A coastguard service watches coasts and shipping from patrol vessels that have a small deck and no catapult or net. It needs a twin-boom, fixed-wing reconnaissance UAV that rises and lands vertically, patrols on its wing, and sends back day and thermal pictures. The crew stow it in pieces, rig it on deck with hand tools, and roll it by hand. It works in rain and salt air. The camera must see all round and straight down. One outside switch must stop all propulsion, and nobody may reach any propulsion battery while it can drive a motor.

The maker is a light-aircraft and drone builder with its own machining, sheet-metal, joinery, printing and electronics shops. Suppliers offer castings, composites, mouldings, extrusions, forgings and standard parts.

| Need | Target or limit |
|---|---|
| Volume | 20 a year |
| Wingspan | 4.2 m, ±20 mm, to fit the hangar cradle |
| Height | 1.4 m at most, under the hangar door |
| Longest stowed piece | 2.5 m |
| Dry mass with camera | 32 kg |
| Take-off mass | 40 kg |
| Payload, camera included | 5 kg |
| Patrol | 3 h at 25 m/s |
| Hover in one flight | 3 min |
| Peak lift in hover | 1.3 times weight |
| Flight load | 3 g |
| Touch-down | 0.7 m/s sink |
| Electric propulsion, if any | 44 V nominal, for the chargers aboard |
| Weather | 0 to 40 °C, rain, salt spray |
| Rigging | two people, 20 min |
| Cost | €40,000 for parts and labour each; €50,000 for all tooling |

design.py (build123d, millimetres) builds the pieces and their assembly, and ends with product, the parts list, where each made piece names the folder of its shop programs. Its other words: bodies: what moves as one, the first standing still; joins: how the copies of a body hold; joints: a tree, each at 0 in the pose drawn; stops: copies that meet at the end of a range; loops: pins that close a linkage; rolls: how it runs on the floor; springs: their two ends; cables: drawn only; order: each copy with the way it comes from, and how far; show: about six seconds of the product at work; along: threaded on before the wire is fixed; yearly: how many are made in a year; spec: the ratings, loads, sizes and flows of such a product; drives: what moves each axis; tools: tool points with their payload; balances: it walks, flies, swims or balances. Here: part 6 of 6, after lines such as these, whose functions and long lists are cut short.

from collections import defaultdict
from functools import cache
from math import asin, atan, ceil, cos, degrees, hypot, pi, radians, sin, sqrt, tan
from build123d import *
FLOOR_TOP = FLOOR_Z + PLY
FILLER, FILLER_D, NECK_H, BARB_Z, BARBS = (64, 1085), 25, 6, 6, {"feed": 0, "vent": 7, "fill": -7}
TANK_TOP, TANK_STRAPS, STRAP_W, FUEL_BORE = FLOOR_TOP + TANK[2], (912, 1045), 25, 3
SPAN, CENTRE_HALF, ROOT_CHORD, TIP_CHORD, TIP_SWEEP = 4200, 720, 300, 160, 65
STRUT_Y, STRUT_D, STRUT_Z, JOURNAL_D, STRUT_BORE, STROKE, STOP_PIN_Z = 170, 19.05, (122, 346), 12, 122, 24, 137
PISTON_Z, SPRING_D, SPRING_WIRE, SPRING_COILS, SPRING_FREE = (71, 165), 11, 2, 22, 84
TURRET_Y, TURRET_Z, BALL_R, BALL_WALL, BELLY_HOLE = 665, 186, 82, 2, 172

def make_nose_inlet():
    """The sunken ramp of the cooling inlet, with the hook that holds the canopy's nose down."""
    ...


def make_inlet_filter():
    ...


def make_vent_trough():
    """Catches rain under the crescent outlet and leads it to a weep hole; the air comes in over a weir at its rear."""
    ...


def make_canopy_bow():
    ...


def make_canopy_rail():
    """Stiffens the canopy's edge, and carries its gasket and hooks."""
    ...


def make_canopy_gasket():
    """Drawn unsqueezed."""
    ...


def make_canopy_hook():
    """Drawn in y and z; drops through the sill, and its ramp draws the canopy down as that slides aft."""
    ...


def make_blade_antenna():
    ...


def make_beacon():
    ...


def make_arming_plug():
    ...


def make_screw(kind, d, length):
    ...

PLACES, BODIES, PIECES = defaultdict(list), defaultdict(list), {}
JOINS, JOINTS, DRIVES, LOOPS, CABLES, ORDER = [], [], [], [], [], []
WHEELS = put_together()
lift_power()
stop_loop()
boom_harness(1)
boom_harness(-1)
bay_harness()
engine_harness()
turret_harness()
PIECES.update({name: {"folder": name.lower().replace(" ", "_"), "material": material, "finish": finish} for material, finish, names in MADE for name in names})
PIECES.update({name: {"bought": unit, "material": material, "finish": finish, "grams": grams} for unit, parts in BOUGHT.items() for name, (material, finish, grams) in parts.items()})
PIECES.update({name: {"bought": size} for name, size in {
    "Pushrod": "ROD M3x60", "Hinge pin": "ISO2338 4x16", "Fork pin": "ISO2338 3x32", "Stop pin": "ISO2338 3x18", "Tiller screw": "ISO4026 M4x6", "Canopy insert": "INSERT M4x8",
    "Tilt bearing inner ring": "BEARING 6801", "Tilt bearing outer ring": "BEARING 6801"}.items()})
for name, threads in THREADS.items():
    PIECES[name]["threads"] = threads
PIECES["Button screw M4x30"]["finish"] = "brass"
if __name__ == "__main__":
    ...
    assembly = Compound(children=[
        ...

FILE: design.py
        PLACES["Nose inlet"][0] * make_nose_inlet(),  # Nose inlet-1
        PLACES["Inlet filter"][0] * make_inlet_filter(),  # Inlet filter-1
        PLACES["Vent trough"][0] * make_vent_trough(),  # Vent trough-1
        PLACES["Canopy bow"][0] * make_canopy_bow(),  # Canopy bow-1
        PLACES["Beacon"][0] * make_beacon(),  # Beacon-1
        PLACES["Blade antenna"][0] * make_blade_antenna(),  # Blade antenna-1
        PLACES["Canopy rail"][0] * make_canopy_rail(),  # Canopy rail-1
        *[place * make_canopy_hook() for place in PLACES["Canopy hook"]],  # Canopy hook
        PLACES["Canopy gasket"][0] * make_canopy_gasket(),  # Canopy gasket-1
        *[place * make_screw("ISO7380", 4, 30) for place in PLACES["Button screw M4x30"]],  # Button screw M4x30
        PLACES["Arming plug"][0] * make_arming_plug(),  # Arming plug-1
    ])

ROTORS = [d["joint"] for d in DRIVES if d["joint"].endswith("rotor")]
BARB_MOUTHS = {name: [FILLER[0] + x, FILLER[1] + 20, TANK_TOP + NECK_H + BARB_Z] for name, x in BARBS.items()}
SPIN = {name: turn for name, turn in zip(ROTORS, (-1, 1, 1, -1))}
product = {
    "name": "Twin-boom vertical take-off reconnaissance UAV",
    "yearly": 20,
    "pieces": PIECES,
    "bodies": dict(BODIES),
    "joins": JOINS,
    "joints": JOINTS,
    "loops": LOOPS,
    "drives": DRIVES,
    "stops": [{"joint": "nose spring", "at": at, "between": ["Stop pin-1", "Nose strut-1"]} for at in (0, STROKE)],
    "springs": [{"copy": "Nose spring-1", "from": ["nose fork", [0, STRUT_Y, PISTON_Z[1]]], "to": ["nose steering", [0, STRUT_Y, STRUT_Z[0] + STRUT_BORE]]}],
    "rolls": {"along": [0, -1, 0], "wheels": WHEELS},
    "balances": True,
    "tools": [{"on": "Floor-1", "at": [0, TURRET_Y, FLOOR_TOP], "payload_kg": 5}],
    # 44 V, 160 A in hover and 305 A for seconds, at 5900 rpm and 164 N a rotor: two lift packs in series, 16 mm2 through the 250 A fuse and the contactor to the
    #   bus bars, 10 mm2 through the seat connector to each boom connector, 6 mm2 to each 100 A controller, three phase leads to each motor; the controllers
    #   brake their motors and take their signal from the autopilot.
    # 24 V, 6 A and 13 A peak: generator through the rectifier (15 A fuse), backup battery through the master switch (20 A), and ground socket (5 A), each through
    #   diodes into the power board's bus. Each branch has its own fuse: servo regulator 10 A, slow; payload computer 4 A; 12 V converter 2 A; ignition 2 A.
    #   The payload computer's own 12 V goes to the pan motor and, through the slip ring, to the gimbal controller, which steadies both axes, the tilt motor and cameras.
    # 24 V essential, 0.5 A: from the bus and, by a second fuse and diode, straight from the backup battery. It feeds the 5 V converter and the contactor's control (0.5 A).
    # 12 V, 1.3 A, from the board: command radio; video radio and beacon, each behind a fuse.
    # 5 V, 1.5 A, from the board: autopilot, which feeds satellite receiver, radar altimeter, airspeed sensor and fuel probe.
    # 7.4 V, 8 A and 25 A peak, from the servo regulator through the autopilot's servo rail: six servos of 4 A at stall, each with its own position sensor.
    # The autopilot reads the lift packs' current and voltage from the contactor, the voltages of generator and backup battery from the board's signal plug,
    #   the fuel level from the probe, and revolutions and temperatures from the engine controller; it drives the ignition relay through the signal plug.
    # Stop: one pole of the kill switch and the board's normally open relay lie in series in the 24 V of the engine controller, which feeds ignition, crank sensor
    #   and fuel pump; its other pole, the arming plug and the canopy switch lie in series in the contactor's control, so that each cuts all four lift motors.
    #   The canopy can't come off before the plug is pulled.
    # The board's small plugs all differ, by series or by number of ways: PH for 12 V, XA for the stop circuit, XH for autopilot, signals and ignition.
    # Coaxial leads return through their braid, and the spark plugs through the engine's case.
    "cables": CABLES,
    "order": ORDER,
    "show": [
        {"move": {"port aileron": 20, "starboard aileron": -20, "port ruddervator": 25, "starboard ruddervator": 25, "nose steering": 30, "turret pan": 90}, "seconds": 0.8},
        {"move": {"port aileron": -20, "starboard aileron": 20, "port ruddervator": -25, "starboard ruddervator": -25, "nose steering": -30, "turret pan": 180}, "seconds": 0.9},
        {"move": {"port aileron": 0, "starboard aileron": 0, "port ruddervator": 0, "starboard ruddervator": 0, "nose steering": 0, "throttle": -37.5, "pusher": 360}, "seconds": 0.7},
        {"move": {**{name: 1800 * turn for name, turn in SPIN.items()}, "pusher": 1440, "throttle": 0, "turret tilt": -45}, "seconds": 1.8, "steady": True},
        {"move": {**{name: 2520 * turn for name, turn in SPIN.items()}, "pusher": 3600, "throttle": 37.5, "turret tilt": -80, "turret pan": 270, "roll": 500}, "seconds": 1.8, "steady": True}],
    "spec": {"grams": 32000, "size": [SPAN, None, None], "volts": 44,
             # Through the tank, from barb to barb of its stopper; hoses lead from the coupling, on through header tank and pump to the engine, and to the vent
             "flows": [{"of": "petrol", "bar": 0.02, "in": BARB_MOUTHS["fill"], "out": BARB_MOUTHS[name], "bore": 2} for name in ("feed", "vent")]}}
